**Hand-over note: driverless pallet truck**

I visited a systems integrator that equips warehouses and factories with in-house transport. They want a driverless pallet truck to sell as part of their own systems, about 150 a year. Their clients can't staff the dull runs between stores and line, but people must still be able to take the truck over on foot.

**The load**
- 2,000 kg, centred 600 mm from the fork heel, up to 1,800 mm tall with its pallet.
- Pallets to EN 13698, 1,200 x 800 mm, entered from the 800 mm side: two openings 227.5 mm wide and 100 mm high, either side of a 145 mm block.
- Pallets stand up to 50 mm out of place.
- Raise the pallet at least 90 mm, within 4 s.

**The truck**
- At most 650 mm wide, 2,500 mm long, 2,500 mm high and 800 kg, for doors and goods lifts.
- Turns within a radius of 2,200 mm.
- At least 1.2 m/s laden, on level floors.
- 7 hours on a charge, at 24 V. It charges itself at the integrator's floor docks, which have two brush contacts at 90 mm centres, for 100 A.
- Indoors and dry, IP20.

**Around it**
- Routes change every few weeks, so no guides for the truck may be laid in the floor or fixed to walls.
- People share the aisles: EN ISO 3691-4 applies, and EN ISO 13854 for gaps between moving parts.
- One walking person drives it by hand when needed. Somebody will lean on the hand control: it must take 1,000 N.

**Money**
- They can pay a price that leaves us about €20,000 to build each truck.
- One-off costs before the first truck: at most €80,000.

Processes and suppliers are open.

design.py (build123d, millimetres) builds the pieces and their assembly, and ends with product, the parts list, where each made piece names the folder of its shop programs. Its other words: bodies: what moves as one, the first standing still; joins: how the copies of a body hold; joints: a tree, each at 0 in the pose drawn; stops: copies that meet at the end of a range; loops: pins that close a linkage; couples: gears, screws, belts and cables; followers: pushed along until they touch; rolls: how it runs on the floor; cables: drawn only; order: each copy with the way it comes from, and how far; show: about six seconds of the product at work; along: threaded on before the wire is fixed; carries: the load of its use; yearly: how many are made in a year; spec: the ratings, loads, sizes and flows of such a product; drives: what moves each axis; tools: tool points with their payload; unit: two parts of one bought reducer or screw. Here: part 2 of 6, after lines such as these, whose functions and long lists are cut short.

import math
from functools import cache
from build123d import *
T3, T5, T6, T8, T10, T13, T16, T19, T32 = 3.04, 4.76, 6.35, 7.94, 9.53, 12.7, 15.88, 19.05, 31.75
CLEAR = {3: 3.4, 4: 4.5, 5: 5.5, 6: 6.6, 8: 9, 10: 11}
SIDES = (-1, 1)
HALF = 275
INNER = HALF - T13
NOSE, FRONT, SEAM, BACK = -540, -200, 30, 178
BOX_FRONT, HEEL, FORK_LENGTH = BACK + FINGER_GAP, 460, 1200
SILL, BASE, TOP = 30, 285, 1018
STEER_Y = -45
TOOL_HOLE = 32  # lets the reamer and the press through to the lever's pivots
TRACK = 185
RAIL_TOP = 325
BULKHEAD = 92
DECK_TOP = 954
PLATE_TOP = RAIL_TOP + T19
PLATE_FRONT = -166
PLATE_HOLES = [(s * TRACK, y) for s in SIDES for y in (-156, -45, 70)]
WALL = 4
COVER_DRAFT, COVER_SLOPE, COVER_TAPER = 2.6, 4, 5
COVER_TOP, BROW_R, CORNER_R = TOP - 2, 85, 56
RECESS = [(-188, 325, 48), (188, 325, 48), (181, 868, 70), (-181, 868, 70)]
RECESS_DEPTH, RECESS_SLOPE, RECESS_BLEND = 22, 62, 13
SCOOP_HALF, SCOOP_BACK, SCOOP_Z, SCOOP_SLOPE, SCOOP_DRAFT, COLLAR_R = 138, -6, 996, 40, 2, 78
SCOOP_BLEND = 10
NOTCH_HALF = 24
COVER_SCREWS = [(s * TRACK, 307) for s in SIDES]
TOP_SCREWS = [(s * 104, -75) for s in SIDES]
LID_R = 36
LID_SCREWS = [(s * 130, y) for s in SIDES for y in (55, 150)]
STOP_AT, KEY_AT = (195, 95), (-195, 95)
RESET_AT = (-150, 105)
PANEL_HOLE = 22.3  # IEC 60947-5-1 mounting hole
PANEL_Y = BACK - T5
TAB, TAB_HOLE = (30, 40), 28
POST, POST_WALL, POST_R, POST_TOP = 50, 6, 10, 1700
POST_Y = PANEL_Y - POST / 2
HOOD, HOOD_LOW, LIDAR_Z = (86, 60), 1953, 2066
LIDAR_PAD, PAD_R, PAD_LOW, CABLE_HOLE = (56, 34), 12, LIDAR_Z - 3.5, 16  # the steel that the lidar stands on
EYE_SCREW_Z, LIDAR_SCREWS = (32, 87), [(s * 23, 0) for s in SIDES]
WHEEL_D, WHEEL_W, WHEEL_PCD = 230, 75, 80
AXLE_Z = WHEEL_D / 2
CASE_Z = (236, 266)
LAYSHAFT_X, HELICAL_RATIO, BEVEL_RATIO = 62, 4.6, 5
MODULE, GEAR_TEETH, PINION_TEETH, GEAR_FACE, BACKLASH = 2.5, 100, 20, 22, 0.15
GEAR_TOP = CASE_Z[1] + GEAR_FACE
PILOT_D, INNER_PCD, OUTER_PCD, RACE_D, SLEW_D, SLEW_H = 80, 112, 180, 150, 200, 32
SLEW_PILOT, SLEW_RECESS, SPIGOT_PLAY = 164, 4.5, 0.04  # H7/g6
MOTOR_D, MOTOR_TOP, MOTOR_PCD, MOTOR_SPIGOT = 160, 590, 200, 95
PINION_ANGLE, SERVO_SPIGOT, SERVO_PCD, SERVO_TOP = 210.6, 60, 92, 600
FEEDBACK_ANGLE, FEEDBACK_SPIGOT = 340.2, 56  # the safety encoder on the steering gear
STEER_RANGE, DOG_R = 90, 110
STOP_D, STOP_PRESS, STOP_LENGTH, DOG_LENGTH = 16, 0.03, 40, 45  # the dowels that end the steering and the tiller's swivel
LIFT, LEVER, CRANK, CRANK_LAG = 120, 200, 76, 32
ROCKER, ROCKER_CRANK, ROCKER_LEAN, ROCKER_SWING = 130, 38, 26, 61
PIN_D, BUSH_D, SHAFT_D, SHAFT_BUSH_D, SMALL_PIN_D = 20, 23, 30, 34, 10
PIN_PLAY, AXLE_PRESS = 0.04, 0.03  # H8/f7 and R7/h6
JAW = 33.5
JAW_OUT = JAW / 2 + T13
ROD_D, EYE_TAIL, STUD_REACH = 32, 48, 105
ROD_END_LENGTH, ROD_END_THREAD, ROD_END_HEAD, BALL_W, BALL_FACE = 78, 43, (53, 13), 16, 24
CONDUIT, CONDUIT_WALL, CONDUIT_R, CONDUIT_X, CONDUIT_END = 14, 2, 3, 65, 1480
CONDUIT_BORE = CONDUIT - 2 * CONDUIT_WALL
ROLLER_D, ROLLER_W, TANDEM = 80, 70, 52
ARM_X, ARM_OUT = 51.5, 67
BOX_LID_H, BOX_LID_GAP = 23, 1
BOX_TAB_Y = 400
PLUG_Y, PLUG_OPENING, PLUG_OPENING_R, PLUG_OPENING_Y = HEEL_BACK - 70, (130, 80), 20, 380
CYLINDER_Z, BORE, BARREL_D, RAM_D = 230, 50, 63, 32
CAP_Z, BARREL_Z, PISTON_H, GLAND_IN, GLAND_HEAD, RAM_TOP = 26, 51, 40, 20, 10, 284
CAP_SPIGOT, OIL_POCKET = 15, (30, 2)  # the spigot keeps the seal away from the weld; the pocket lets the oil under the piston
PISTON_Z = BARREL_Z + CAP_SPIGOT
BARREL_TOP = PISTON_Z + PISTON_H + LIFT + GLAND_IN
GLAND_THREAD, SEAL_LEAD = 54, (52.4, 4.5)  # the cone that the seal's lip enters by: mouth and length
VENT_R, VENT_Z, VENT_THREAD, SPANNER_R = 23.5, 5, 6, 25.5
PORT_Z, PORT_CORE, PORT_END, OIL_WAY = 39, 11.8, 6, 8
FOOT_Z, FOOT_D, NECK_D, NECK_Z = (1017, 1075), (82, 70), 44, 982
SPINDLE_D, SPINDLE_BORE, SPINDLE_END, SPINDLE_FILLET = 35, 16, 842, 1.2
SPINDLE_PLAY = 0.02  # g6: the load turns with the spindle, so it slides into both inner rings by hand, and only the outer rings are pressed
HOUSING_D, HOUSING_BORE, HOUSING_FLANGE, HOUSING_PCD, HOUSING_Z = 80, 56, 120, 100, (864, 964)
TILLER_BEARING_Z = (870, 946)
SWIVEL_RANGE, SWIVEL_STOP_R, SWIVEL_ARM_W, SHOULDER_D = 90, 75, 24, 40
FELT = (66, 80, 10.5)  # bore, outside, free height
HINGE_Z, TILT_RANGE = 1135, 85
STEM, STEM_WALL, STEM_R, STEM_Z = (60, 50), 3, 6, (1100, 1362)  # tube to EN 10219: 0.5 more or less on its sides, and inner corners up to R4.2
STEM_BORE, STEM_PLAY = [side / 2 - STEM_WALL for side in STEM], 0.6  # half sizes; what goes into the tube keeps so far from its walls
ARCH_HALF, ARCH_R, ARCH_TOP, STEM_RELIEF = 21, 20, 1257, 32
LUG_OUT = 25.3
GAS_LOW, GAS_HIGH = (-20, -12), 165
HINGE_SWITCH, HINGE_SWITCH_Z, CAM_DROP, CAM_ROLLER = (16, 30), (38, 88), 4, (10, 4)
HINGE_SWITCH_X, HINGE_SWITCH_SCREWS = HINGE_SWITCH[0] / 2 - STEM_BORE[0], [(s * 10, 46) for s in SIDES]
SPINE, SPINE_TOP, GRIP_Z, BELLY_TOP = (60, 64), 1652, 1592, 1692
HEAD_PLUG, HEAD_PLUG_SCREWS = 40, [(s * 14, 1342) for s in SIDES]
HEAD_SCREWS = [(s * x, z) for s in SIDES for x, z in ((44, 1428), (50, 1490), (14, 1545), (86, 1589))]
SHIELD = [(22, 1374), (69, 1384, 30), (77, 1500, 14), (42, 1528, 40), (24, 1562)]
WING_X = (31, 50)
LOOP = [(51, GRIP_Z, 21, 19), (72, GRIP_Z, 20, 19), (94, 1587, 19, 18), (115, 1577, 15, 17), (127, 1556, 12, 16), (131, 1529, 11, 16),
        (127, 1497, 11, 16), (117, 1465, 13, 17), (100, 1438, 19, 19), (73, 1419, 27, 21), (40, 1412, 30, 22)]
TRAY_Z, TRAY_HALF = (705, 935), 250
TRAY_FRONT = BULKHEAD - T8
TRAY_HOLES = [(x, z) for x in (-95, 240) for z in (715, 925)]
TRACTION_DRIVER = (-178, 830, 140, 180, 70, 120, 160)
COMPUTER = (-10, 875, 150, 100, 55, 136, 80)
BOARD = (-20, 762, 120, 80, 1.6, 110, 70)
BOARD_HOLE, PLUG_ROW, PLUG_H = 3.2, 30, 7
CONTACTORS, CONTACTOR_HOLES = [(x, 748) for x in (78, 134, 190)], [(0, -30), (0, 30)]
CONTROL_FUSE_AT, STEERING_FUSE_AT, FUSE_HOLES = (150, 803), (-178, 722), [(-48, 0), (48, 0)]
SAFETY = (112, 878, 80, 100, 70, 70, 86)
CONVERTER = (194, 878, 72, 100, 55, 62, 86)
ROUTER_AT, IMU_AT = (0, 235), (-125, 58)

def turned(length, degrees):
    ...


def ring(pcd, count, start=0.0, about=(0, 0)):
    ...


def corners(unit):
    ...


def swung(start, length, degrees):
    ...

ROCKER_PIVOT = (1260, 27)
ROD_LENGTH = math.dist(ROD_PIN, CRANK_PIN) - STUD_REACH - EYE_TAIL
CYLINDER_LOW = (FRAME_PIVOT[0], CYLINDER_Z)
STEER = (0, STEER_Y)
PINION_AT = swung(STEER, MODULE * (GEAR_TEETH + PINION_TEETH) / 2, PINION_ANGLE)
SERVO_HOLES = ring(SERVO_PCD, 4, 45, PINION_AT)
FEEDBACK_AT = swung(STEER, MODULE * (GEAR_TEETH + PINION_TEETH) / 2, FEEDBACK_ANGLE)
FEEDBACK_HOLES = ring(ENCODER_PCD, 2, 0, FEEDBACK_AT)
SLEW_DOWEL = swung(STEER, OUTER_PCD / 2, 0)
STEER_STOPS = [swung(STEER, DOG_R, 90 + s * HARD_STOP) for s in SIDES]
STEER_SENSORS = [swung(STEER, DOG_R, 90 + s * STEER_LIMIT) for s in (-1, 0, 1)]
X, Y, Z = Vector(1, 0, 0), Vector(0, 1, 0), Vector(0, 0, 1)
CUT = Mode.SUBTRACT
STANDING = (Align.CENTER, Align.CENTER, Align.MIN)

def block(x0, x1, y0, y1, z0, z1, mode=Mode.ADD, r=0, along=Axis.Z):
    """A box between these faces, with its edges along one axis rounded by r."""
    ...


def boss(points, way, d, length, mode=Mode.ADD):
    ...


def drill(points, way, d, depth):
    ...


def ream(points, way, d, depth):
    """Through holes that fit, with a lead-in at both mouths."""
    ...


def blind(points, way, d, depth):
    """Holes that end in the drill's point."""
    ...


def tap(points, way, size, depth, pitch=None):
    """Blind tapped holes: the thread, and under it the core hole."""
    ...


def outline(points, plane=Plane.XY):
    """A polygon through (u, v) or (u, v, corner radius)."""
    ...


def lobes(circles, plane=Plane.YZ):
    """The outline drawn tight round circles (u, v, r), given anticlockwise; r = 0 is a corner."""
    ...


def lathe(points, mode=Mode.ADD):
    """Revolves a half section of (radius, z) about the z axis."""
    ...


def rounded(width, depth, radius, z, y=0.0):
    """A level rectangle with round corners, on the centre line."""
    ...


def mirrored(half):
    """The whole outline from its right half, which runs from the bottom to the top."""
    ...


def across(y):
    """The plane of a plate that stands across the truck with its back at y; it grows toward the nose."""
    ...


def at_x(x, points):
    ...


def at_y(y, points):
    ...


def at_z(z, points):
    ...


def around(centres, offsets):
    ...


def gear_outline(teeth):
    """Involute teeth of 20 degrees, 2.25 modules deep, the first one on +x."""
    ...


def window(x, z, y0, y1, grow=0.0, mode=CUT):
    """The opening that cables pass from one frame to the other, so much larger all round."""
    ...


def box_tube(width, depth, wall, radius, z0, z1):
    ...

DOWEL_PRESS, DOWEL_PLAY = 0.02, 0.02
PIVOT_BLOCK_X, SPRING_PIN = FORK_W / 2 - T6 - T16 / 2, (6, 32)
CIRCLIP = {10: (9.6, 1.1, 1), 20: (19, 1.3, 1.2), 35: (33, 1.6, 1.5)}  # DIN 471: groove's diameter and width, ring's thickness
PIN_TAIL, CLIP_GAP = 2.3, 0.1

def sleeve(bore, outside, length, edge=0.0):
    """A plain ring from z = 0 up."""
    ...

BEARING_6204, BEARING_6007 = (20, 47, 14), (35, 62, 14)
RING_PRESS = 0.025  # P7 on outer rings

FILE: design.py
@cache
def make_upper_link():
    with BuildPart() as part:
        with BuildSketch(Plane.YZ):
            SlotCenterPoint((LEVER / 2, 0), (0, 0), 44)
        extrude(amount=T16 / 2, both=True)
        ream(at_x(-T16 / 2, [(0, 0), (LEVER, 0)]), X, BUSH_D, T16)
    return part.part


ROD_THREAD, ROD_PITCH, ROD_THREAD_DEPTH = 20, 1.5, 34


@cache
def make_push_rod():
    with BuildPart() as part:
        Cylinder(ROD_D / 2, ROD_LENGTH, align=STANDING)
        tap([(0, 0, 0)], Z, ROD_THREAD, ROD_THREAD_DEPTH, ROD_PITCH)
    return part.part


STUD_D, STUD_THREAD = 24, (85, 135)  # from the pin


@cache
def make_rod_stud():
    """Welded to the eye at the lever; the forks are levelled by turning it in the rod. z = 0 is the pin."""
    (start, end), r = STUD_THREAD, ROD_THREAD / 2
    with BuildPart() as part:
        lathe([(0, EYE_TAIL), (STUD_D / 2 - 3, EYE_TAIL), (STUD_D / 2, EYE_TAIL + 3), (STUD_D / 2, start - 6), (r, start - 4), (r, end - 1.2), (r - 1.2, end), (0, end)])
    return part.part


EYE_R, EYE_TAIL_HALF, EYE_NECK_ANGLE = 16.5, 12, 37


@cache
def make_rod_eye():
    """Its tail, toward -z, is welded on; its neck is hollowed for the rocker's hub."""
    hub, hollow = turned(ROCKER_CRANK, -EYE_NECK_ANGLE), ROCKER_CRANK - EYE_R
    shoulder = turned(EYE_R, -EYE_NECK_ANGLE)
    flank = (EYE_TAIL_HALF, hub.Y - math.sqrt(hollow**2 - (hub.X - EYE_TAIL_HALF) ** 2))
    with BuildPart() as part:
        with BuildSketch(Plane.YZ):
            with BuildLine():
                ThreePointArc(shoulder, (0, EYE_R), (-shoulder.X, shoulder.Y))
                for s in SIDES:
                    ThreePointArc((s * shoulder.X, shoulder.Y), (s * (hub.X - hollow), hub.Y), (s * flank[0], flank[1]))
                Polyline(flank, (EYE_TAIL_HALF, -EYE_TAIL), (-EYE_TAIL_HALF, -EYE_TAIL), (-flank[0], flank[1]))
            make_face()
        extrude(amount=T32 / 2, both=True)
        ream([(-T32 / 2, 0, 0)], X, BUSH_D, T32)
    return part.part


HUB_R, BOSS_R, LUG_R, HUB_FILLET, JAW_FILLET = 19.5, 20, 17, 3, 1.5
ARM_ANGLE = math.degrees(math.asin((ROLLER_D / 2 - ROCKER_PIVOT[1]) / ROCKER)) - ROCKER_LEAN
ARM_TIP, ARM_TIP_R = swung((0, 0), ROCKER, ARM_ANGLE), 19
HUB_REACH, LUG_SWEEP = 10, 18  # on the side that the rod pushes toward, the hub is drawn out to an oval, and the lugs are widened by so many degrees
GATE_PAD = (30, -12, 6)  # width, bottom and top of the flat where the feeder is cut off; at full lift the rod's eye comes down over its top


@cache
def rocker_casting():
    """Hub, both lugs and both arms in one, about the pivot; the lugs point along z."""
    lug = lobes([(0, 0, BOSS_R), (HUB_REACH, 0, BOSS_R), (*swung((0, 0), ROCKER_CRANK, 90 - LUG_SWEEP), LUG_R), (0, ROCKER_CRANK, LUG_R)])
    arm = lobes([(0, 0, BOSS_R), (*ARM_TIP, ARM_TIP_R), (*swung((0, 0), 34, ARM_ANGLE + 15), 21), (HUB_REACH, 0, BOSS_R)])
    plates = ((lug, JAW / 2, JAW_OUT), (arm, ARM_X, ARM_OUT))
    hub, collar, beyond = (lobes([(0, 0, r), (HUB_REACH, 0, r)]) for r in (HUB_R, HUB_R + HUB_FILLET + 1, HUB_R + HUB_FILLET + 2))
    with BuildPart() as part:
        extrude(hub, ARM_OUT, dir=X)
        for _, inner, outer in plates:
            extrude(collar.moved(Location((inner, 0, 0))), outer - inner, dir=X)
        for x, r in ((JAW / 2, JAW_FILLET), (JAW_OUT, HUB_FILLET), (ARM_X, HUB_FILLET)):
            cheek = part.faces().filter_by(Axis.X).filter_by_position(Axis.X, x - 0.1, x + 0.1)[0]
            fillet(cheek.inner_wires()[0].edges(), r)
        for shape, inner, outer in plates:
            extrude((beyond - shape).moved(Location(((inner + outer) / 2, 0, 0))), (outer - inner) / 2 + HUB_FILLET + 1, both=True, mode=CUT)
            extrude(shape.moved(Location((inner, 0, 0))), outer - inner, dir=X)
        extrude(lobes([(0, 0, HUB_R - 0.2), (-BOSS_R, GATE_PAD[2], 0), (-BOSS_R, GATE_PAD[1], 0)]), GATE_PAD[0] / 2, dir=X)
        mirror(about=Plane.YZ)
    return part.part


@cache
def make_rocker():
    with BuildPart() as part:
        add(rocker_casting())
        ream([(-ARM_OUT, 0, 0)], X, BUSH_D, 2 * ARM_OUT)
        for s in SIDES:
            ream([(s * ARM_X, *ARM_TIP)], s * X, BUSH_D, ARM_OUT - ARM_X)
            drill([(s * JAW / 2, 0, ROCKER_CRANK)], s * X, PIN_D, T13)
    return part.part


@cache
def make_bogie_plate():
    with BuildPart() as part:
        extrude(lobes([(-TANDEM, 0, 18), (0, -2, 19), (TANDEM, 0, 18), (0, 2, 19)]), T8 / 2, both=True)
        ream([(-T8 / 2, 0, 0)], X, PIN_D, T8)
        ream([(-T8 / 2, s * TANDEM, 0) for s in SIDES], X, PIN_D - AXLE_PRESS, T8)
    return part.part


# ---------------------------------------------------------------- cylinder, about its lower pin

PORT_D, PORT_PITCH, PORT_DEPTH = 13.157, 1.337, 14  # Rp1/4 to ISO 7-1
SEAL_LIP, SEAL_GROOVE, GUIDE_GROOVE = 42, (40, 6, 14), (46.9, 20, 30)  # diameter; from and to above the piston's face
WIPER = (40, 5)


@cache
def make_cylinder_eye():
    with BuildPart() as part:
        extrude(lobes([(0, 0, 22), (-20, -CAP_Z, 0), (20, -CAP_Z, 0)]), T32 / 2, both=True)
        ream([(-T32 / 2, 0, 0)], X, BUSH_D, T32)
    return part.part


@cache
def make_cylinder_cap():
    r, spigot = BARREL_D / 2, BORE / 2 - 0.1
    with BuildPart() as part:
        lathe([(0, CAP_Z), (r - 1, CAP_Z), (r, CAP_Z + 1), (r, BARREL_Z), (spigot, BARREL_Z), (spigot, PISTON_Z - 0.5), (spigot - 0.5, PISTON_Z), (0, PISTON_Z)])
        drill([(r, 0, PORT_Z)], -X, PORT_D, PORT_DEPTH)
        blind([(r, 0, PORT_Z)], -X, PORT_CORE, r + PORT_END)
        drill([(0, 0, PISTON_Z)], -Z, *OIL_POCKET)
        drill([(0, 0, PISTON_Z)], -Z, OIL_WAY, PISTON_Z - PORT_Z)
    return part.part


@cache
def make_cylinder_barrel():
    r, thread = BARREL_D / 2, GLAND_THREAD / 2
    with BuildPart() as part:
        lathe([(BORE / 2, BARREL_Z), (r - 2, BARREL_Z), (r, BARREL_Z + 2), (r, BARREL_TOP), (thread, BARREL_TOP), (thread, BARREL_TOP - GLAND_IN - 4),
               (SEAL_LEAD[0] / 2, BARREL_TOP - GLAND_IN - 4), (BORE / 2, BARREL_TOP - GLAND_IN - 4 - SEAL_LEAD[1])])
    return part.part


@cache
def make_cylinder_gland():
    """z = 0 is its shoulder."""
    bore, thread, r = RAM_D / 2 + 0.05, GLAND_THREAD / 2, BARREL_D / 2
    with BuildPart() as part:
        lathe([(bore, -GLAND_IN), (thread - 1.2, -GLAND_IN), (thread, 1.2 - GLAND_IN), (thread, -4), (thread - 1.3, -4), (thread - 1.3, 0), (r, 0), (r, GLAND_HEAD - 1),
               (r - 1, GLAND_HEAD), (WIPER[0] / 2, GLAND_HEAD), (WIPER[0] / 2, GLAND_HEAD - WIPER[1]), (bore, GLAND_HEAD - WIPER[1])])
        blind([(0, s * SPANNER_R, GLAND_HEAD) for s in SIDES], -Z, 4, 5)  # for a pin spanner
        blind([(VENT_R, 0, -GLAND_IN)], Z, 3, GLAND_IN + VENT_Z)  # the rod side breathes through a filter
        tap([(r, 0, VENT_Z)], -X, 5, VENT_THREAD)
    return part.part


@cache
def make_ram():
    """Piston and rod in one; z = 0 is the piston's face."""
    lip, piston, rod, top = SEAL_LIP / 2, BORE / 2 - 0.15, RAM_D / 2, RAM_TOP - PISTON_Z
    grooves = [p for before, (d, z0, z1) in ((lip, SEAL_GROOVE), (piston, GUIDE_GROOVE)) for p in ((before, z0), (d / 2, z0), (d / 2, z1), (piston, z1))]
    with BuildPart() as part:
        lathe([(0, 0), (lip - 2, 0), (lip, 4), *grooves, (piston, PISTON_H), (rod, PISTON_H), (rod, top - 1), (rod - 1, top), (0, top)])
        tap([(0, 0, top)], -Z, ROD_THREAD, ROD_THREAD_DEPTH, ROD_PITCH)
    return part.part


# ---------------------------------------------------------------- drive and steering

IMU_HOLES = around([IMU_AT], [(-24, 0), (24, 0)])


@cache
def make_drive_plate():
    with BuildPart() as part:
        block(-TRACK - 15, TRACK + 15, PLATE_FRONT - 2, BULKHEAD - 8, RAIL_TOP, PLATE_TOP, r=10)
        block(75, 160, PLATE_FRONT - 30, -135, RAIL_TOP, PLATE_TOP, CUT, r=12)
        drill(at_z(RAIL_TOP, [STEER]), Z, MOTOR_SPIGOT, T19)
        drill(at_z(RAIL_TOP, [STEER]), Z, SLEW_PILOT, SLEW_RECESS)  # centres the slewing ring under the motor
        drill(at_z(RAIL_TOP, [SLEW_DOWEL]), Z, 8 - DOWEL_PRESS, T19)
        drill(at_z(RAIL_TOP, [PINION_AT]), Z, SERVO_SPIGOT, T19)
        drill(at_z(RAIL_TOP, [FEEDBACK_AT]), Z, FEEDBACK_SPIGOT, T19)
        drill(at_z(RAIL_TOP, FEEDBACK_HOLES), Z, 4, T19)
        drill(at_z(RAIL_TOP, PLATE_HOLES), Z, CLEAR[10], T19)
        drill(at_z(RAIL_TOP, ring(OUTER_PCD, 8, 22.5, STEER)), Z, CLEAR[8], T19)
        drill(at_z(RAIL_TOP, ring(MOTOR_PCD, 4, 45, STEER)), Z, 8, T19)
        drill(at_z(RAIL_TOP, SERVO_HOLES), Z, 6, T19)
        drill(at_z(RAIL_TOP, IMU_HOLES), Z, 5, T19)
        drill(at_z(RAIL_TOP, STEER_SENSORS), Z, 12, T19)
        drill(at_z(RAIL_TOP, STEER_STOPS), Z, STOP_D - STOP_PRESS, T19)
    return part.part


@cache
def make_steering_gear():
    with BuildPart() as part:
        extrude(gear_outline(GEAR_TEETH), GEAR_FACE, dir=Z)
        drill([(0, 0, 0)], Z, PILOT_D, GEAR_FACE)
        drill(at_z(0, ring(INNER_PCD, 6, 30)), Z, CLEAR[8], GEAR_FACE)
        drill([(0, DOG_R, 0)], Z, STOP_D - STOP_PRESS, GEAR_FACE)
    return part.part


PINION_H, PINION_HUB, PINION_BORE, KEY = 52, 40, 20, (6, 12.8)  # keyway to DIN 6885
SHAFT_END, CENTRE_THREAD = GEAR_TOP - PINION_H + 2, 16  # the shaft ends inside the hub, in a centre hole DIN 332 D M6


@cache
def make_steering_pinion():
    with BuildPart() as part:
        extrude(gear_outline(PINION_TEETH), GEAR_FACE, dir=Z)
        boss([(0, 0, 0)], Z, PINION_HUB, PINION_H)
        drill([(0, 0, 0)], Z, PINION_BORE, PINION_H)
        block(0, KEY[1], -KEY[0] / 2, KEY[0] / 2, 0, PINION_H, CUT)
    return part.part


@cache
def make_pinion_washer():
    """The screw in the shaft's end clamps the pinion against the shaft's shoulder with it."""
    return sleeve(CLEAR[6], PINION_HUB - 8, T5)


@cache
def make_electrics_tray():
    with BuildPart() as part:
        block(-TRAY_HALF - 3, TRAY_HALF + 3, TRAY_FRONT, BULKHEAD, TRAY_Z[0] - 3, TRAY_Z[1] + 2, r=8, along=Axis.Y)
        drill(at_y(TRAY_FRONT, TRAY_HOLES), Y, CLEAR[6], T8)
        drill(at_y(TRAY_FRONT, TRAY_SCREWS), Y, 5, T8)
        drill(at_y(TRAY_FRONT, corners(BOARD)), Y, 3, T8)
    return part.part


TRAY_SCREWS = [p for unit in (TRACTION_DRIVER, COMPUTER, SAFETY, CONVERTER) for p in corners(unit)] + around(CONTACTORS, CONTACTOR_HOLES) + around([CONTROL_FUSE_AT, STEERING_FUSE_AT], FUSE_HOLES)


@cache
def make_interface_board():
    with BuildPart() as part:
        block(-BOARD[2] / 2, BOARD[2] / 2, -BOARD[3] / 2, BOARD[3] / 2, 0, BOARD[4])
        drill(at_z(0, corners((0, 0, *BOARD[2:]))), Z, BOARD_HOLE, BOARD[4])
    return part.part


# ---------------------------------------------------------------- tiller

SWIVEL_SENSOR_PCD = 71


@cache
def make_tiller_housing():
    (low, top), seat, r = HOUSING_Z, (BEARING_6007[1] - RING_PRESS) / 2, HOUSING_D / 2
    lower, upper = TILLER_BEARING_Z[0] + BEARING_6007[2], TILLER_BEARING_Z[1]
    with BuildPart() as part:
        lathe([(seat + 0.5, low), (r - 1, low), (r, low + 1), (r, DECK_TOP), (HOUSING_FLANGE / 2, DECK_TOP), (HOUSING_FLANGE / 2, top - 1), (HOUSING_FLANGE / 2 - 1, top),
               (seat + 0.5, top), (seat, top - 0.5), (seat, upper), (HOUSING_BORE / 2, upper), (HOUSING_BORE / 2, lower), (seat, lower), (seat, low + 0.5)])
        drill(at_z(DECK_TOP, ring(HOUSING_PCD, 4, 45)), Z, CLEAR[6], top - DECK_TOP)
        tap(at_z(low, ring(SWIVEL_SENSOR_PCD, 2)), Z, 4, 10)
    return part.part


def tiller_foot_section():
    spindle, bore = (SPINDLE_D - SPINDLE_PLAY) / 2, SPINDLE_BORE / 2
    root, width, _ = CIRCLIP[SPINDLE_D]
    groove, shoulder = TILLER_BEARING_Z[0] - CLIP_GAP, TILLER_BEARING_Z[1] + BEARING_6007[2]
    return [(bore, SPINDLE_END), (spindle - 1, SPINDLE_END), (spindle, SPINDLE_END + 1), (spindle, groove - width), (root / 2, groove - width), (root / 2, groove), (spindle, groove),
            (spindle, shoulder, SPINDLE_FILLET), (SHOULDER_D / 2, shoulder), (SHOULDER_D / 2, NECK_Z, SPINDLE_FILLET), (NECK_D / 2, NECK_Z), (NECK_D / 2, FOOT_Z[0], SPINDLE_FILLET),
            (FOOT_D[0] / 2, FOOT_Z[0]), (FOOT_D[1] / 2, FOOT_Z[1]), (bore, FOOT_Z[1])]


@cache
def make_tiller_foot():
    with BuildPart() as part:
        lathe(tiller_foot_section())
    return part.part


@cache
def make_swivel_arm():
    """Welded under the foot's neck: its ring presses the felt, and its arm meets the stops."""
    with BuildPart() as part:
        boss([(0, 0, NECK_Z)], -Z, FELT[1] + 2, T10)
        block(-SWIVEL_ARM_W / 2, SWIVEL_ARM_W / 2, -SWIVEL_STOP_R - 8, 0, NECK_Z - T10, NECK_Z, r=4)
        drill([(0, 0, NECK_Z)], -Z, SHOULDER_D + 2 * SPINDLE_FILLET, T10)
    return part.part


def tilted(y, z):
    """Where a point of the stem lies, from the hinge, when the tiller is right down."""
    point = Vector(y, z).rotate(Axis.Z, TILT_RANGE)
    return (point.X, point.Y)


LUG_FRONT, LUG_BACK, LUG_LOW, LUG_NOSE = -22, STEM_BORE[1] - T5, FOOT_Z[1] - HINGE_Z, (-30, -4)
SMALL_BUSH_D = 12


@cache
def make_tiller_lug():
    """About the hinge. Its ledge stops the tiller right down; the hinge switch's roller runs out on its flat, and up on its rim in both brake zones."""
    ledge = [tilted(-STEM[1] / 2, STEM_RELIEF + reach) for reach in (-4, 24)]
    with BuildPart() as part:
        with BuildSketch(Plane.YZ):
            add(outline([(LUG_FRONT, LUG_LOW), (LUG_BACK, LUG_LOW), (LUG_BACK, 0), (0, LUG_NOSE[1]), (*LUG_NOSE, 6), *ledge, (ledge[1][0], ledge[1][1] - 8)]))
            Circle(LUG_BACK)
            with PolarLocations(LUG_BACK, 1, 90 + TILT_RANGE / 2):
                Rectangle(2 * CAM_DROP, 1.4 * LUG_BACK, mode=CUT)
        extrude(amount=T10 / 2, both=True)
        ream([(-T10 / 2, 0, 0)], X, SMALL_BUSH_D, T10)
        drill([(-T10 / 2, *GAS_LOW)], X, 8 - DOWEL_PRESS, T10)
    return part.part


@cache
def make_tiller_bridge():
    with BuildPart() as part:
        block(T10 - LUG_OUT, LUG_OUT - T10, LUG_FRONT, LUG_FRONT + T5, LUG_LOW, -24)
    return part.part


@cache
def make_tiller_stop():
    """Across the lugs' backs. Upright, the stem rests on it with the flat of its back wall, clear of the tube's corners."""
    half = STEM_BORE[0] - 5
    with BuildPart() as part:
        block(-half, half, LUG_BACK, STEM_BORE[1], LUG_LOW, -20)
    return part.part


@cache
def make_tiller_stem():
    """About the hinge."""
    low, top, front = STEM_Z[0] - HINGE_Z, STEM_Z[1] - HINGE_Z, -STEM[1] / 2
    with BuildPart() as part:
        box_tube(*STEM, STEM_WALL, STEM_R, low, top)
        arch = [(STEM[0], low - 1), (STEM[0], STEM_RELIEF), (ARCH_HALF, STEM_RELIEF), (ARCH_HALF, ARCH_TOP - HINGE_Z, ARCH_R)]
        extrude(outline(mirrored(arch), across(front + STEM_R)), STEM_R, mode=CUT)
        ream([(-STEM[0] / 2, 0, z) for z in (0, GAS_HIGH)], X, SMALL_PIN_D, STEM[0])
        drill([(x, -front, z - HINGE_Z) for x, z in HEAD_PLUG_SCREWS], -Y, CLEAR[4], STEM_WALL)
        drill(at_x(-STEM[0] / 2, HINGE_SWITCH_SCREWS), X, CLEAR[4], STEM_WALL)
    return part.part


# ---------------------------------------------------------------- cover and lids


def cover_body(inset, below=0.0, behind=0.0):
    """The cover as a full body, so far inside its outer skin; the forming tool is the same body, made longer."""
    def section(y):
        half = HALF - inset - (SEAM - y) * math.tan(math.radians(COVER_DRAFT))
        top, low = COVER_TOP - inset - (SEAM - y) * math.tan(math.radians(COVER_SLOPE)), BASE + 1 - below * (1 + (y - FRONT) / 160)
        return outline(mirrored([(half - COVER_TAPER * (z - BASE) / (TOP - BASE), z) for z in (low, top)]), across(y))

    face_y = FRONT + inset
    with BuildPart() as part:
        loft([section(face_y), section(SEAM - 1 + behind)])
        fillet(part.edges().group_by(Axis.Y)[0].sort_by(Axis.Z)[-1], BROW_R - inset)
        flanks = part.faces().sort_by(Axis.X)
        fillet([e for f in (flanks[0], flanks[-1]) for e in f.edges() if e.center().Y < SEAM - 1 and e.center().Z > BASE + 50], CORNER_R - inset)

        rim = offset(outline(RECESS, across(face_y)), inset * math.tan(math.radians(RECESS_SLOPE / 2)) + 0.01)
        extrude(rim, RECESS_DEPTH, dir=Y, taper=90 - RECESS_SLOPE, mode=CUT)
        level = lambda y: part.faces().filter_by(Axis.Y).filter_by_position(Axis.Y, y - 0.1, y + 0.1)[0]
        fillet(level(face_y + RECESS_DEPTH).edges(), RECESS_BLEND + inset)
        fillet(level(face_y).inner_wires()[0].edges(), RECESS_BLEND - inset)

        add(scoop(inset), mode=CUT)
        fillet([e for e in part.edges(Select.NEW) if e.center().Z > SCOOP_Z - 30], SCOOP_BLEND - inset)
    return part.part


def scoop(inset):
    """The tray in the cover's top, with the collar that stays round the tiller's foot."""
    floor = Plane((0, STEER_Y, SCOOP_Z - inset)).rotated((SCOOP_DRAFT, 0, 0))
    grow, depth, back = inset * math.tan(math.radians(SCOOP_SLOPE / 2)), 26, SCOOP_BACK - STEER_Y
    with BuildPart() as part:
        tray = outline(mirrored([(SCOOP_HALF + grow + 14, -200), (SCOOP_HALF + grow, back + grow, 24 + grow)]), floor)
        extrude(tray, depth, taper=SCOOP_SLOPE - 90)
        fillet([e for e in part.faces().filter_by(floor).sort_by(Axis.Z)[0].edges() if e.center().Y > STEER_Y - 190], 10 + inset)
        collar = lobes([(0, 0, COLLAR_R - grow), (0, 150, COLLAR_R - grow + 10)], floor)
        extrude(collar, depth + 2, taper=90 - SCOOP_SLOPE, mode=CUT)
    return part.part


def scoop_z(y):
    return SCOOP_Z + (y - STEER_Y) * math.tan(math.radians(SCOOP_DRAFT))


@cache
def make_cover():
    with BuildPart() as part:
        add(cover_body(0))
        add(cover_body(WALL, 10, 10), mode=CUT)
        block(-NOTCH_HALF, NOTCH_HALF, STEER_Y - NOTCH_HALF, SEAM + 1, SCOOP_Z, TOP, CUT)
        drill(at_y(FRONT, COVER_SCREWS), Y, CLEAR[6], WALL)
        drill(at_z(SCOOP_Z + 2, TOP_SCREWS), -Z, CLEAR[6], 12)
    return part.part


@cache
def make_top_lid():
    half, low = INNER - 0.5, DECK_TOP + 1
    with BuildPart() as part:
        extrude(outline(mirrored([(half, low), (half, TOP, LID_R + WALL)]), across(PANEL_Y - 0.5)), PANEL_Y - SEAM - 1.5)
        extrude(outline(mirrored([(half - WALL, low), (half - WALL, TOP - WALL, LID_R)]), across(PANEL_Y)), PANEL_Y - SEAM, mode=CUT)
        block(1 - NOTCH_HALF, NOTCH_HALF - 1, STEER_Y + FOOT_D[0] / 2 + 1.5, SEAM + 1, TOP - WALL, TOP)
        block(-POST / 2 - 1, POST / 2 + 1, POST_Y - POST / 2 - 1, PANEL_Y + 20, TOP - WALL, TOP, CUT, r=POST_R + 1)
        drill(at_z(TOP, [STOP_AT, KEY_AT, RESET_AT]), -Z, PANEL_HOLE, WALL)
        drill(at_z(TOP, LID_SCREWS), -Z, CLEAR[6], WALL)
    return part.part


BOX_LID_Y = (BOX_FRONT + HEEL) / 2
BOX_TABS = [(s * (INNER - TAB_HOLE), BOX_TAB_Y) for s in SIDES]


def box_lid_body(inset, below=0.0):
    half, depth, lean = INNER - 2 - inset, (HEEL - BOX_FRONT) / 2 - inset, math.tan(math.radians(4))
    grow = below * lean
    with BuildPart() as part:
        rim = outline(mirrored([(half + grow, -depth - grow, 16 - inset + grow), (half + grow, depth + grow, 16 - inset + grow)]), Plane.XY.offset(-below))
        extrude(rim, BOX_LID_H - inset + below, taper=4)
        fillet(part.faces().sort_by(Axis.Z)[-1].edges(), 10 - inset)
    return part.part


@cache
def make_battery_lid():
    with BuildPart() as part:
        add(box_lid_body(0))
        add(box_lid_body(WALL, 5), mode=CUT)
        drill([(x, y - BOX_LID_Y, BOX_LID_H) for x, y in BOX_TABS], -Z, CLEAR[6], WALL + 1)
        extrude(rounded(*PLUG_OPENING, PLUG_OPENING_R, BOX_LID_H, PLUG_OPENING_Y - BOX_LID_Y), -WALL - 1, mode=CUT)  # a hand reaches the battery's plug
    return part.part


# ---------------------------------------------------------------- mouldings: each is a skin, less the room that its core makes

SHELL, THIN_SHELL, DRAFT = 3.5, 2.5, 1
LEAN = math.tan(math.radians(DRAFT))


def shell(skin, room):
    with BuildPart() as part:
        add(skin)
        add(room, mode=CUT)
    return part.part


def peg(points, way, d, length, draft, mode=Mode.ADD):
    """Round bosses or pockets, which narrow by the draft along their way."""
    with Locations(*[Plane(p, z_dir=way) for p in points]):
        Cone(d / 2, d / 2 - length * math.tan(math.radians(draft)), length, align=STANDING, mode=mode)


def frustum(plane, u0, u1, v0, v1, length, draft, mode=Mode.ADD):
    """A block on a plane, which narrows by the draft."""
    less = length * math.tan(math.radians(draft))
    ends = [Wire.make_polygon([plane.from_local_coords((u, v, w)) for u, v in ((u0 + e, v0 + e), (u1 - e, v0 + e), (u1 - e, v1 - e), (u0 + e, v1 - e))]) for w, e in ((0, 0), (length, less))]
    add(Solid.make_loft(ends, True), mode=mode)


def half_loop(inset):
    """One loop of the handle, as much of it as lies before the parting."""
    spots = [Vector(x, 0, z) for x, z, *_ in LOOP]
    sections = []
    for k, (spot, (*_, thick, deep)) in enumerate(zip(spots, LOOP)):
        way = X if k == 0 else (spots[min(k + 1, len(spots) - 1)] - spots[k - 1]).normalized()
        out, down = way.cross(Y), X * 2 * LEAN * (k == 0) - Y
        points = [spot + X * inset * (k == 0) + out * (thick - inset) * math.cos(t) + down * (deep - inset) * math.sin(t) for t in (math.pi * j / 8 for j in range(9))]
        sections.append(Wire([Edge.make_spline(points, [down - out * 3 * LEAN, -down - out * 3 * LEAN]), Edge.make_line(points[-1], points[0])]))
    return Solid.make_loft(sections)


HEAD_DEEP = SPINE[1] / 2
HEAD_SEAM = (2.5, 1.2)  # width and depth of the groove between head and stem
PLUG_HALF, PLUG_R, CRUSH_RIB, CRUSH_RIB_X = [half - STEM_PLAY for half in STEM_BORE], 5, 0.9, 7


def half_post(half, deep, low, top, radius):
    with BuildPart() as part:
        frustum(Plane.XZ, -half, half, low, top, deep, DRAFT)
        fillet(part.edges().group_by(Axis.Y)[0].filter_by(lambda e: abs(e.center().X) > 1), radius)
    return part.part

def head_plug(inset):
    """Its corners clear any tube's. Six small ribs centre it, and a narrow tube shaves them. The neck above it stands on the tube's end."""
    low, top = STEM_Z[1] + inset - HEAD_PLUG, STEM_Z[1] + inset + 10
    with BuildPart() as part:
        add(half_post(*(half - inset for half in PLUG_HALF), low, top, PLUG_R - inset))
        if not inset:
            add(half_post(*(side / 2 - HEAD_SEAM[1] for side in STEM), STEM_Z[1], top + 1, PLUG_R))
            for s in SIDES:
                frustum(Plane.XZ.offset(STEM_BORE[1] - CRUSH_RIB), s * CRUSH_RIB_X - 1.3, s * CRUSH_RIB_X + 1.3, low + 6, top - 1, CRUSH_RIB, 45)
                frustum(Plane.XZ, *sorted((s * STEM_BORE[0], s * (STEM_BORE[0] - 3))), low + 6, top - 1, CRUSH_RIB, 45)
    return part.part


@cache
def head_body(inset):
    """Half of the head as a full body, so far inside its skin; it lies before its parting, y = 0."""
    half, deep, top = SPINE[0] / 2 - inset, HEAD_DEEP - inset, SPINE_TOP - inset
    low = STEM_Z[1] + (inset + HEAD_SEAM[1] if inset else HEAD_SEAM[0])  # the wall keeps its thickness round the groove
    with BuildPart() as spine:
        extrude(outline([(0, low), (inset - STEM[1] / 2, low + 25 * LEAN), (-deep, STEM_Z[1] + 50, 150), (-deep, top - deep * LEAN), (0, top)], Plane.YZ), half, both=True)
        extrude(outline(mirrored([(half - 40 * LEAN, -40), (half, 0)]), Plane.XY.offset(low)), top - low, mode=Mode.INTERSECT)
        fillet(spine.edges().filter_by(lambda e: abs(e.center().X) > half - 2 and e.center().Y < -20), 6 - inset)
    with BuildPart() as part:
        shield = outline(mirrored(SHIELD), Plane.XZ)
        extrude(offset(shield, -inset, kind=Kind.INTERSECTION) if inset else shield, deep - 6, taper=DRAFT)
        fillet(part.faces().sort_by(Axis.Y)[0].edges().filter_by(lambda e: abs(e.center().X) > 1), 9 - inset)
        add([half_loop(inset), half_loop(inset).mirror(Plane.YZ), spine.part, head_plug(inset)])
    return part.part


RIB, RIB_DRAFT, SCREW_SEAT = 2.2, 0.6, 4
THROTTLE_BOX, SWITCH_BOX = (20, 18, GRIP_Z - 24, GRIP_Z + 18), (15, 15, GRIP_Z + 21, SPINE_TOP - SHELL - 0.5)  # half width, half depth, from and to


@cache
def head_room(boss_d, plug_boss_d, hole_d):
    """With the ribs that cradle throttle and belly switch, the screw bosses, and the ways for shaft, plunger and cable."""
    with BuildPart() as part:
        add(head_body(SHELL))
        for z in (THROTTLE_BOX[2] - RIB - 0.4, THROTTLE_BOX[3] + 0.4, GRIP_Z - 16, SPINE_TOP - 20):
            frustum(Plane.XZ, -SPINE[0] / 2, SPINE[0] / 2, z, z + RIB, HEAD_DEEP, -RIB_DRAFT, CUT)
        for half, deep, low, top in (THROTTLE_BOX, SWITCH_BOX):
            frustum(Plane.XZ, -half - 0.4, half + 0.4, low + 3, top - 3, deep + 0.1, DRAFT)
        frustum(Plane.XZ, -6, 6, THROTTLE_BOX[2] - 8, SWITCH_BOX[2] + 5, 11, DRAFT)
        frustum(Plane.XZ, -9, 9, STEM_Z[1] - HEAD_PLUG - 2, STEM_Z[1] - HEAD_PLUG + 8, 14, DRAFT)
        with BuildPart(mode=CUT):
            peg(at_y(0, HEAD_SCREWS), -Y, boss_d, HEAD_DEEP, -RIB_DRAFT)
            peg(at_y(0, HEAD_PLUG_SCREWS), -Y, plug_boss_d, HEAD_DEEP, -RIB_DRAFT)
            if hole_d:
                peg(at_y(0, HEAD_SCREWS + HEAD_PLUG_SCREWS), -Y, hole_d, HEAD_DEEP, RIB_DRAFT, CUT)
        boss([(0, 0, SPINE_TOP + 1)], -Z, 13, SHELL + 3)
        for s in SIDES:
            boss([(s * 22, 0, GRIP_Z)], s * X, 8.6, 36)
    return part.part


@cache
def head_front():
    return head_body(0), head_room(8, 8, 3.4)


KEYPAD, KEYPAD_Z, KEYPAD_SUNK = (40, 70), 1470, 0.8


@cache
def head_back():
    with BuildPart() as skin:
        add(head_body(0))
        peg(at_y(-SCREW_SEAT, HEAD_SCREWS), -Y, 9, HEAD_DEEP, -RIB_DRAFT, CUT)
        block(-KEYPAD[0] / 2 - 0.3, KEYPAD[0] / 2 + 0.3, -HEAD_DEEP, KEYPAD_SUNK - HEAD_DEEP, KEYPAD_Z - KEYPAD[1] / 2 - 0.3, KEYPAD_Z + KEYPAD[1] / 2 + 0.3, CUT, r=6, along=Axis.Y)
    with BuildPart() as room:
        add(head_room(14, 9.5, 0))
        peg(at_y(0, HEAD_SCREWS + HEAD_PLUG_SCREWS), -Y, 4.9, HEAD_DEEP, RIB_DRAFT)
        peg([(0, -10, KEYPAD_Z)], -Y, 10, HEAD_DEEP, DRAFT)
    return skin.part, room.part


@cache
def throttle_wing():
    """The right wing, about the grip's axis; turned half round it is the left one."""
    inner, outer = WING_X
    with BuildPart() as skin:
        extrude(lobes([(0, 0, 23), (0, 42, 9)], Plane.YZ.offset(inner)), outer - inner, taper=DRAFT)
        fillet(skin.edges().group_by(Axis.X)[-1], 3)
        with BuildPart() as thumb:
            extrude(outline([(outer - 3, 24), (outer + 5, 25), (outer + 12, 38, 6), (outer + 8, 47, 3), (outer - 3, 48)], Plane.XZ), 2, both=True)
            extrude(outline([(outer - 3, -2), (outer + 13, -1.4), (outer + 13, 1.4), (outer - 3, 2)], Plane.XY.offset(20)), 30, mode=Mode.INTERSECT)
    with BuildPart() as room:
        extrude(lobes([(0, 0, 23 - THIN_SHELL), (0, 42, 9 - THIN_SHELL)], Plane.YZ.offset(inner)), outer - inner - THIN_SHELL, taper=DRAFT)
        fillet(room.edges().group_by(Axis.X)[-1], 1)
        peg([(inner, 0, 0)], X, 12, outer - inner, -DRAFT, CUT)
        with BuildSketch(Plane.YZ.offset(inner)) as bore:
            Circle(4.23)
            Rectangle(10, 6.95, mode=Mode.INTERSECT)
        extrude(bore.sketch, outer - inner, taper=RIB_DRAFT)
    return skin.part, room.part


BELLY_TRAVEL = 3
BELLY_LOW = SPINE_TOP + BELLY_TRAVEL + 0.5


def belly_body(inset):
    half, deep = SPINE[0] / 2 - 1 - inset, HEAD_DEEP + 2 - inset
    with BuildPart() as part:
        frustum(Plane.XY.offset(BELLY_LOW), -half, half, -deep, deep, BELLY_TOP - BELLY_LOW - inset, 3)
        fillet(part.edges().filter_by(Axis.X).group_by(Axis.Z)[-1], 22 - inset)
        fillet(part.edges().filter_by(lambda e: abs(e.center().X) > 20 and e.center().Z > BELLY_LOW + 1), 8 - inset)
    return part.part


@cache
def belly_button():
    socket = BELLY_TOP - THIN_SHELL - 14
    with BuildPart() as room:
        add(belly_body(THIN_SHELL))
        peg([(0, 0, socket)], Z, 15.4, 15, -DRAFT, CUT)
        peg([(0, 0, socket)], Z, 12.35, 14, RIB_DRAFT)
    return belly_body(0), room.part


def hood_body(inset):
    half, deep = HOOD[0] / 2 - inset, HOOD[1] / 2 - inset
    with BuildPart() as part:
        extrude(outline(mirrored([(half, -deep, 12 - inset), (half, deep, 12 - inset)]), Plane.XY.offset(HOOD_LOW)), LIDAR_Z - HOOD_LOW - inset, taper=DRAFT)
        fillet(part.edges().group_by(Axis.Z)[-1], 4.5 - inset)
    return part.part


@cache
def sensor_hood():
    with BuildPart() as room:
        add(hood_body(SHELL))
        extrude(outline(mirrored([(23, HOOD_LOW), (21, HOOD_LOW + 10, 5)]), Plane.XZ), HOOD[1], both=True)
        extrude(rounded(*(size + 0.8 for size in LIDAR_PAD), PAD_R + 0.4, PAD_LOW - 1), 2 * SHELL, taper=DRAFT)
    return hood_body(0), room.part


@cache
def make_head_front():
    return shell(*head_front())


@cache
def make_head_back():
    return shell(*head_back())


@cache
def make_throttle_wing():
    return shell(*throttle_wing())


@cache
def make_belly_button():
    return shell(*belly_button())


HOOD_FACE = Location((0, -HOOD[1] / 2, HOOD_LOW), (-DRAFT, 0, 0))
HOOD_INWARD = HOOD_FACE.y_axis.direction
EYE_SCREWS = [(HOOD_FACE * Location((0, 0, z))).position for z in EYE_SCREW_Z]


@cache
def make_sensor_hood():
    with BuildPart() as part:
        add(shell(*sensor_hood()))
        drill(EYE_SCREWS, HOOD_INWARD, CLEAR[4], 2 * SHELL)
        drill([p + HOOD_INWARD * HOOD[1] / 2 for p in EYE_SCREWS], HOOD_INWARD, 8, HOOD[1])  # for the driver
    return part.part

# ---------------------------------------------------------------- standard parts

CAP_HEAD = {3: (5.5, 2.5), 4: (7, 3), 5: (8.5, 4), 6: (10, 5), 8: (13, 6), 10: (16, 8)}
BUTTON_HEAD = {4: (7.6, 2.2, 2.5), 6: (10.5, 3.3, 4)}


def hexagon(z, across_flats, height, mode=Mode.ADD):
    with BuildSketch(Plane.XY.offset(z)) as sketch:
        RegularPolygon(across_flats / 2, 6, major_radius=False)
    extrude(sketch.sketch, height, mode=mode)


def shank(d, length):
    return [(0, -length), (d / 2 - 0.5, -length), (d / 2, 0.5 - length), (d / 2, 0)]


@cache
def make_cap_screw(d, length):
    head, key = CAP_HEAD[d]
    with BuildPart() as part:
        lathe(shank(d, length) + [(head / 2, 0), (head / 2, 0.9 * d), (head / 2 - 0.1 * d, d), (0, d)])
        hexagon(0.45 * d, key, d, CUT)
    return part.part


@cache
def make_button_screw(d, length):
    head, high, key = BUTTON_HEAD[d]
    with BuildPart() as part:
        lathe(shank(d, length) + [(head / 2, 0), (head / 2, 0.15 * high), (0.35 * head, high, high), (0, high)])
        hexagon(0.4 * high, key, high, CUT)
    return part.part


@cache
def make_set_screw(d, length):
    with BuildPart() as part:
        lathe(shank(d, length) + [(0, 0)])
        hexagon(-d / 2, d / 2, d, CUT)
    return part.part


@cache
def make_tapping_screw(d, length):
    with BuildPart() as part:
        lathe([(0, -length), (0.1 * d, -length), (d / 2, 0.8 * d - length), (d / 2, 0), (0.95 * d, 0), (0.95 * d, 0.45 * d), (0.65 * d, 0.8 * d), (0, 0.8 * d)])
    return part.part


@cache
def make_nut(d, across_flats, height):
    with BuildPart() as part:
        hexagon(0, across_flats, height)
        drill([(0, 0, 0)], Z, d, height)
    return part.part


def make_thin_nut(d, across_flats):
    return make_nut(d, across_flats, d / 2)


@cache
def make_dowel(d, length):
    with BuildPart() as part:
        Cylinder(d / 2, length, align=STANDING)
        chamfer(part.edges().filter_by(GeomType.CIRCLE), d / 10)
    return part.part


SPACER_STUD = {3: 6, 6: 8}


@cache
def make_hex_spacer(d, length):
    with BuildPart() as part:
        hexagon(0, {3: 5.5, 6: 10}[d], length)
        boss([(0, 0, 0)], -Z, d, SPACER_STUD[d])
        drill([(0, 0, length)], -Z, d, 2 * d)
    return part.part


@cache
def make_circlip(d):
    """DIN 471."""
    root, _, thick = CIRCLIP[d]
    wide = 0.13 * d + 0.3
    with BuildPart() as part:
        boss([(0, 0, 0)], Z, root + 2 * wide, thick)
        boss([(s * 2.8, root / 2 + wide - 0.6, 0) for s in SIDES], Z, 4, thick)
        drill([(0, 0, 0)], Z, root, thick)
        block(-0.7, 0.7, 0, d, 0, thick, CUT)
    return part.part


@cache
def make_ring(bore, outside, length):
    """A wrapped bush, washer or seal."""
    return sleeve(bore, outside, length)


@cache
def make_spring_pin():
    d, length = SPRING_PIN
    with BuildPart() as part:
        add(sleeve(d - 2.4, d, length, 0.4))
        block(0, d, -0.2, 0.2, 0, length, CUT)
    return part.part


@cache
def make_blanking_plug():
    """Pushed into the tool hole at z = 0, with 0.3 of squeeze."""
    r = TOOL_HOLE / 2 + 0.15
    with BuildPart() as part:
        lathe([(0, 0), (r - 2, 0), (r - 2, 1 - T8), (r - 0.6, 1 - T8), (r, 2 - T8), (r, 0), (r + 2, 0), (r + 1, 1.5), (0, 1.5)])
    return part.part


@cache
def make_guide_ring():
    with BuildPart() as part:
        add(sleeve(GUIDE_GROOVE[0], BORE - 0.05, 9.7))
        block(-1, 1, 0, BORE, 0, 10, CUT)
    return part.part


@cache
def make_flanged_bush():
    with BuildPart() as part:
        lathe([(5.02, -9), (SMALL_BUSH_D / 2, -9), (SMALL_BUSH_D / 2, 0), (9, 0), (9, 1), (5.02, 1)])
    return part.part


@cache
def make_bearing_ring(size, inner):
    bore, outside, width = size
    split = bore + 0.32 * (outside - bore)
    return sleeve(bore, split, width, SPINDLE_FILLET * (size == BEARING_6007)) if inner else sleeve(split + 0.2, outside, width, 0.3)


@cache
def make_rod_end():  # its ball is drawn as one with its eye
    d, width = ROD_END_HEAD
    with BuildPart() as part:
        boss([(-width / 2, 0, 0)], X, d, width)
        boss([(-BALL_W / 2, 0, 0)], X, BALL_FACE, BALL_W)
        lathe([(0, -ROD_END_LENGTH), (ROD_THREAD / 2, -ROD_END_LENGTH), (ROD_THREAD / 2, -d / 2 - 2), (width / 2 - 1, 5 - d / 2), (0, 5 - d / 2)])
        drill([(-BALL_W / 2, 0, 0)], X, PIN_D, BALL_W)
    return part.part


NIPPLE, SWIVEL_NUT, FERRULE, OIL_BORE = 10, 15, 24, 7  # G1/4 with a 60 degree cone, ISO 8434-6
BURST_VALVE, ADAPTER = (0, 18), (T13 + 2, T13 + 10)  # where the hexagon begins and ends
ELBOW_OUT, ELBOW_DROP = CYLINDER_LOW[0] - BULKHEAD - ADAPTER[1] - NIPPLE, 18


@cache
def make_adapter(start, end):
    """R1/4 into the port at z = 0, and a nipple for the hose's swivel nut."""
    with BuildPart() as part:
        boss([(0, 0, -11)], Z, PORT_D, 11 + end + NIPPLE)
        hexagon(start, 19, end - start)
        drill([(0, 0, -11)], Z, OIL_BORE, 11 + end + NIPPLE)
    return part.part


def swivel_nut():
    """On the nipple, whose end is z = 0. It is drawn as one with its hose tail"""
    hexagon(1 - NIPPLE, 19, SWIVEL_NUT)
    drill([(0, 0, 0)], -Z, PORT_D, NIPPLE)


@cache
def make_hose_fitting():
    with BuildPart() as part:
        swivel_nut()
        boss([(0, 0, 0)], Z, 16, SWIVEL_NUT - NIPPLE + FERRULE)
        drill([(0, 0, 0)], Z, OIL_BORE, SWIVEL_NUT + FERRULE)
    return part.part


@cache
def make_hose_elbow():
    """Its tail points along x."""
    with BuildPart() as part:
        swivel_nut()
        with BuildLine() as way:
            FilletPolyline((0, 0, 0), (0, 0, ELBOW_OUT), (ELBOW_DROP + FERRULE, 0, ELBOW_OUT), radius=14)
        boss([(ELBOW_DROP, 0, ELBOW_OUT)], X, 16, FERRULE)
        for d, mode in ((11, Mode.ADD), (OIL_BORE, CUT)):
            with BuildSketch():
                Circle(d / 2)
            sweep(path=way.line, mode=mode)
    return part.part


@cache
def make_breather():
    with BuildPart() as part:
        boss([(0, 0, 0)], -Z, 5, 4)
        hexagon(0, 8, 6)
        drill([(0, 0, -4)], Z, 2.5, 10)  # its sintered disc isn't drawn
    return part.part


@cache
def make_grommet(hole, wall):
    r = hole / 2
    with BuildPart() as part:
        lathe([(r - 2.5, -wall - 1.5), (r + 1.5, -wall - 1.5), (r + 1.5, -wall), (r, -wall), (r, 0), (r + 3, 0), (r + 2, 3), (r - 2.5, 3)])
    return part.part


def cable_bush(corner):
    """Pushed into a mouth at z = 0, with 0.3 of squeeze."""
    half = CONDUIT_BORE / 2 + 0.15
    with BuildPart() as part:
        boss([(0, 0, 0)], Z, CONDUIT - 1, 2)
        if corner:
            block(-half, half, -half, half, -10, 0, r=corner)
        else:
            boss([(0, 0, 0)], -Z, 2 * half, 10)
        drill([(0, 0, 2)], -Z, 5, 12)
    return part.part


@cache
def make_conduit_bush():
    return cable_bush(2.5)


@cache
def make_heel_bush():
    return cable_bush(0)


@cache
def make_window_grommet(wall):
    """y = 0 is the wall's front."""
    with BuildPart() as part:
        window(0, 0, -3, 0, 4, Mode.ADD)
        window(0, 0, 0, wall, 0, Mode.ADD)
        window(0, 0, wall, wall + 1.5, 1.5, Mode.ADD)
        window(0, 0, -3, wall + 1.5, -2.5)
    return part.part


# ---------------------------------------------------------------- bought drive units, about the steering axis

WHEEL_WEB, RIM_D = 12, 190
GEAR_Z = (241, 253)
MOTOR_SHAFT, ENCODER_SHAFT, MOTOR_FOOT, ROTOR_SHOULDER = (19, 7.5), (12, 5), 12, 318  # a shaft's diameter, and its flat from the axis


@cache
def make_wheel_hub():
    half = WHEEL_W / 2
    with BuildPart() as part:
        lathe([(25, 0), (85, 0, 6), (87, -half), (RIM_D / 2, -half), (RIM_D / 2, half), (87, half), (85, WHEEL_WEB, 6), (25, WHEEL_WEB)])
        drill(at_z(0, ring(WHEEL_PCD, 6)), Z, CLEAR[10], WHEEL_WEB)
    return part.part


def tyre(bore, d, width, edge):
    with BuildPart() as part:
        lathe([(bore / 2, -width / 2), (d / 2, -width / 2, edge), (d / 2, width / 2, edge), (bore / 2, width / 2)])
    return part.part


@cache
def make_wheel_tyre():
    return tyre(RIM_D, WHEEL_D, WHEEL_W, 8)


@cache
def make_gear_case():
    low, top = CASE_Z
    with BuildPart() as part:
        boss([(0, 0, low)], Z, 244, top - low)
        boss([(0, 0, top)], Z, PILOT_D - 0.05, 34)
        boss([(34, 0, AXLE_Z)], X, 136, 76)
        extrude(lobes([(0, AXLE_Z, 52), (70, low, 0), (-70, low, 0)], Plane.YZ.offset(42)), 54)
        boss([(110, 0, AXLE_Z)], X, 80, 6)
        boss([(110, 0, AXLE_Z - 52)], X, 18, 6)  # drain plug
        boss([(96, 30, low - 22)], X, 14, 12)  # breather
        drill([(34, 0, AXLE_Z)], X, 45.1, 68)
        drill([(41, 0, AXLE_Z)], X, 114, 35)
        drill([(LAYSHAFT_X, 0, AXLE_Z + 40)], Z, 24.1, GEAR_Z[0] - AXLE_Z - 40)
        drill([(LAYSHAFT_X, 0, GEAR_Z[0] - 0.2)], Z, 105, GEAR_Z[1] - GEAR_Z[0] + 0.4)
        drill([(0, 0, GEAR_Z[0] - 0.2)], Z, 26, 20)
        drill([(0, 0, GEAR_Z[1] + 2.8)], Z, 36.1, 60)
        drill(at_z(top, ring(INNER_PCD, 6, 30)), -Z, 8, 11.5)
    return part.part


@cache
def make_gear_output():
    """Wheel flange, axle and crown wheel; z runs along the axle from the wheel's middle."""
    with BuildPart() as part:
        lathe([(0, 2), (24.95, 2), (24.95, WHEEL_WEB), (52, WHEEL_WEB), (52, 33.8), (22.5, 33.8), (22.5, 41.2), (55, 41.2), (55, 50.5), (35, 50.5), (22.5, 56), (22.5, 101.8), (0, 101.8)])
        drill(at_z(WHEEL_WEB, ring(WHEEL_PCD, 6)), Z, 10, 20)
    return part.part


@cache
def make_gear_layshaft():
    with BuildPart() as part:
        lathe([(0, AXLE_Z + 35), (9, AXLE_Z + 35), (11, AXLE_Z + 55), (11, AXLE_Z + 60), (12, AXLE_Z + 60), (12, GEAR_Z[0]), (50.7, GEAR_Z[0]), (50.7, GEAR_Z[1]), (0, GEAR_Z[1])])
    return part.part


def flatted(z, length, play=0.0, mode=Mode.ADD, shaft=MOTOR_SHAFT):
    """A shaft end of the motor with its flat, or the bore that takes it."""
    with BuildSketch(Plane.XY.offset(z)) as sketch:
        Circle(shaft[0] / 2 + play)
        with Locations((shaft[1] + play + 5, 0)):
            Rectangle(10, 30, mode=CUT)
    extrude(sketch.sketch, length, mode=mode)


@cache
def make_gear_input():
    """Its curved-tooth coupling takes 0.3 of offset; it is drawn as one with the pinion"""
    with BuildPart() as part:
        lathe([(0, GEAR_Z[0]), (10.8, GEAR_Z[0]), (10.8, GEAR_Z[1] + 3), (18, GEAR_Z[1] + 3), (18, ROTOR_SHOULDER), (0, ROTOR_SHOULDER)])
        flatted(ROTOR_SHOULDER - 52, 52, 0.02, CUT)
        lathe([(0, ROTOR_SHOULDER - 4), (MOTOR_SHAFT[1] - 0.5, ROTOR_SHOULDER - 4), (MOTOR_SHAFT[0] / 2 + 1, ROTOR_SHOULDER), (0, ROTOR_SHOULDER)], CUT)
    return part.part


MOTOR_POSTS = [(x, MOTOR_TOP - 40) for x in (-26, 0, 26)]
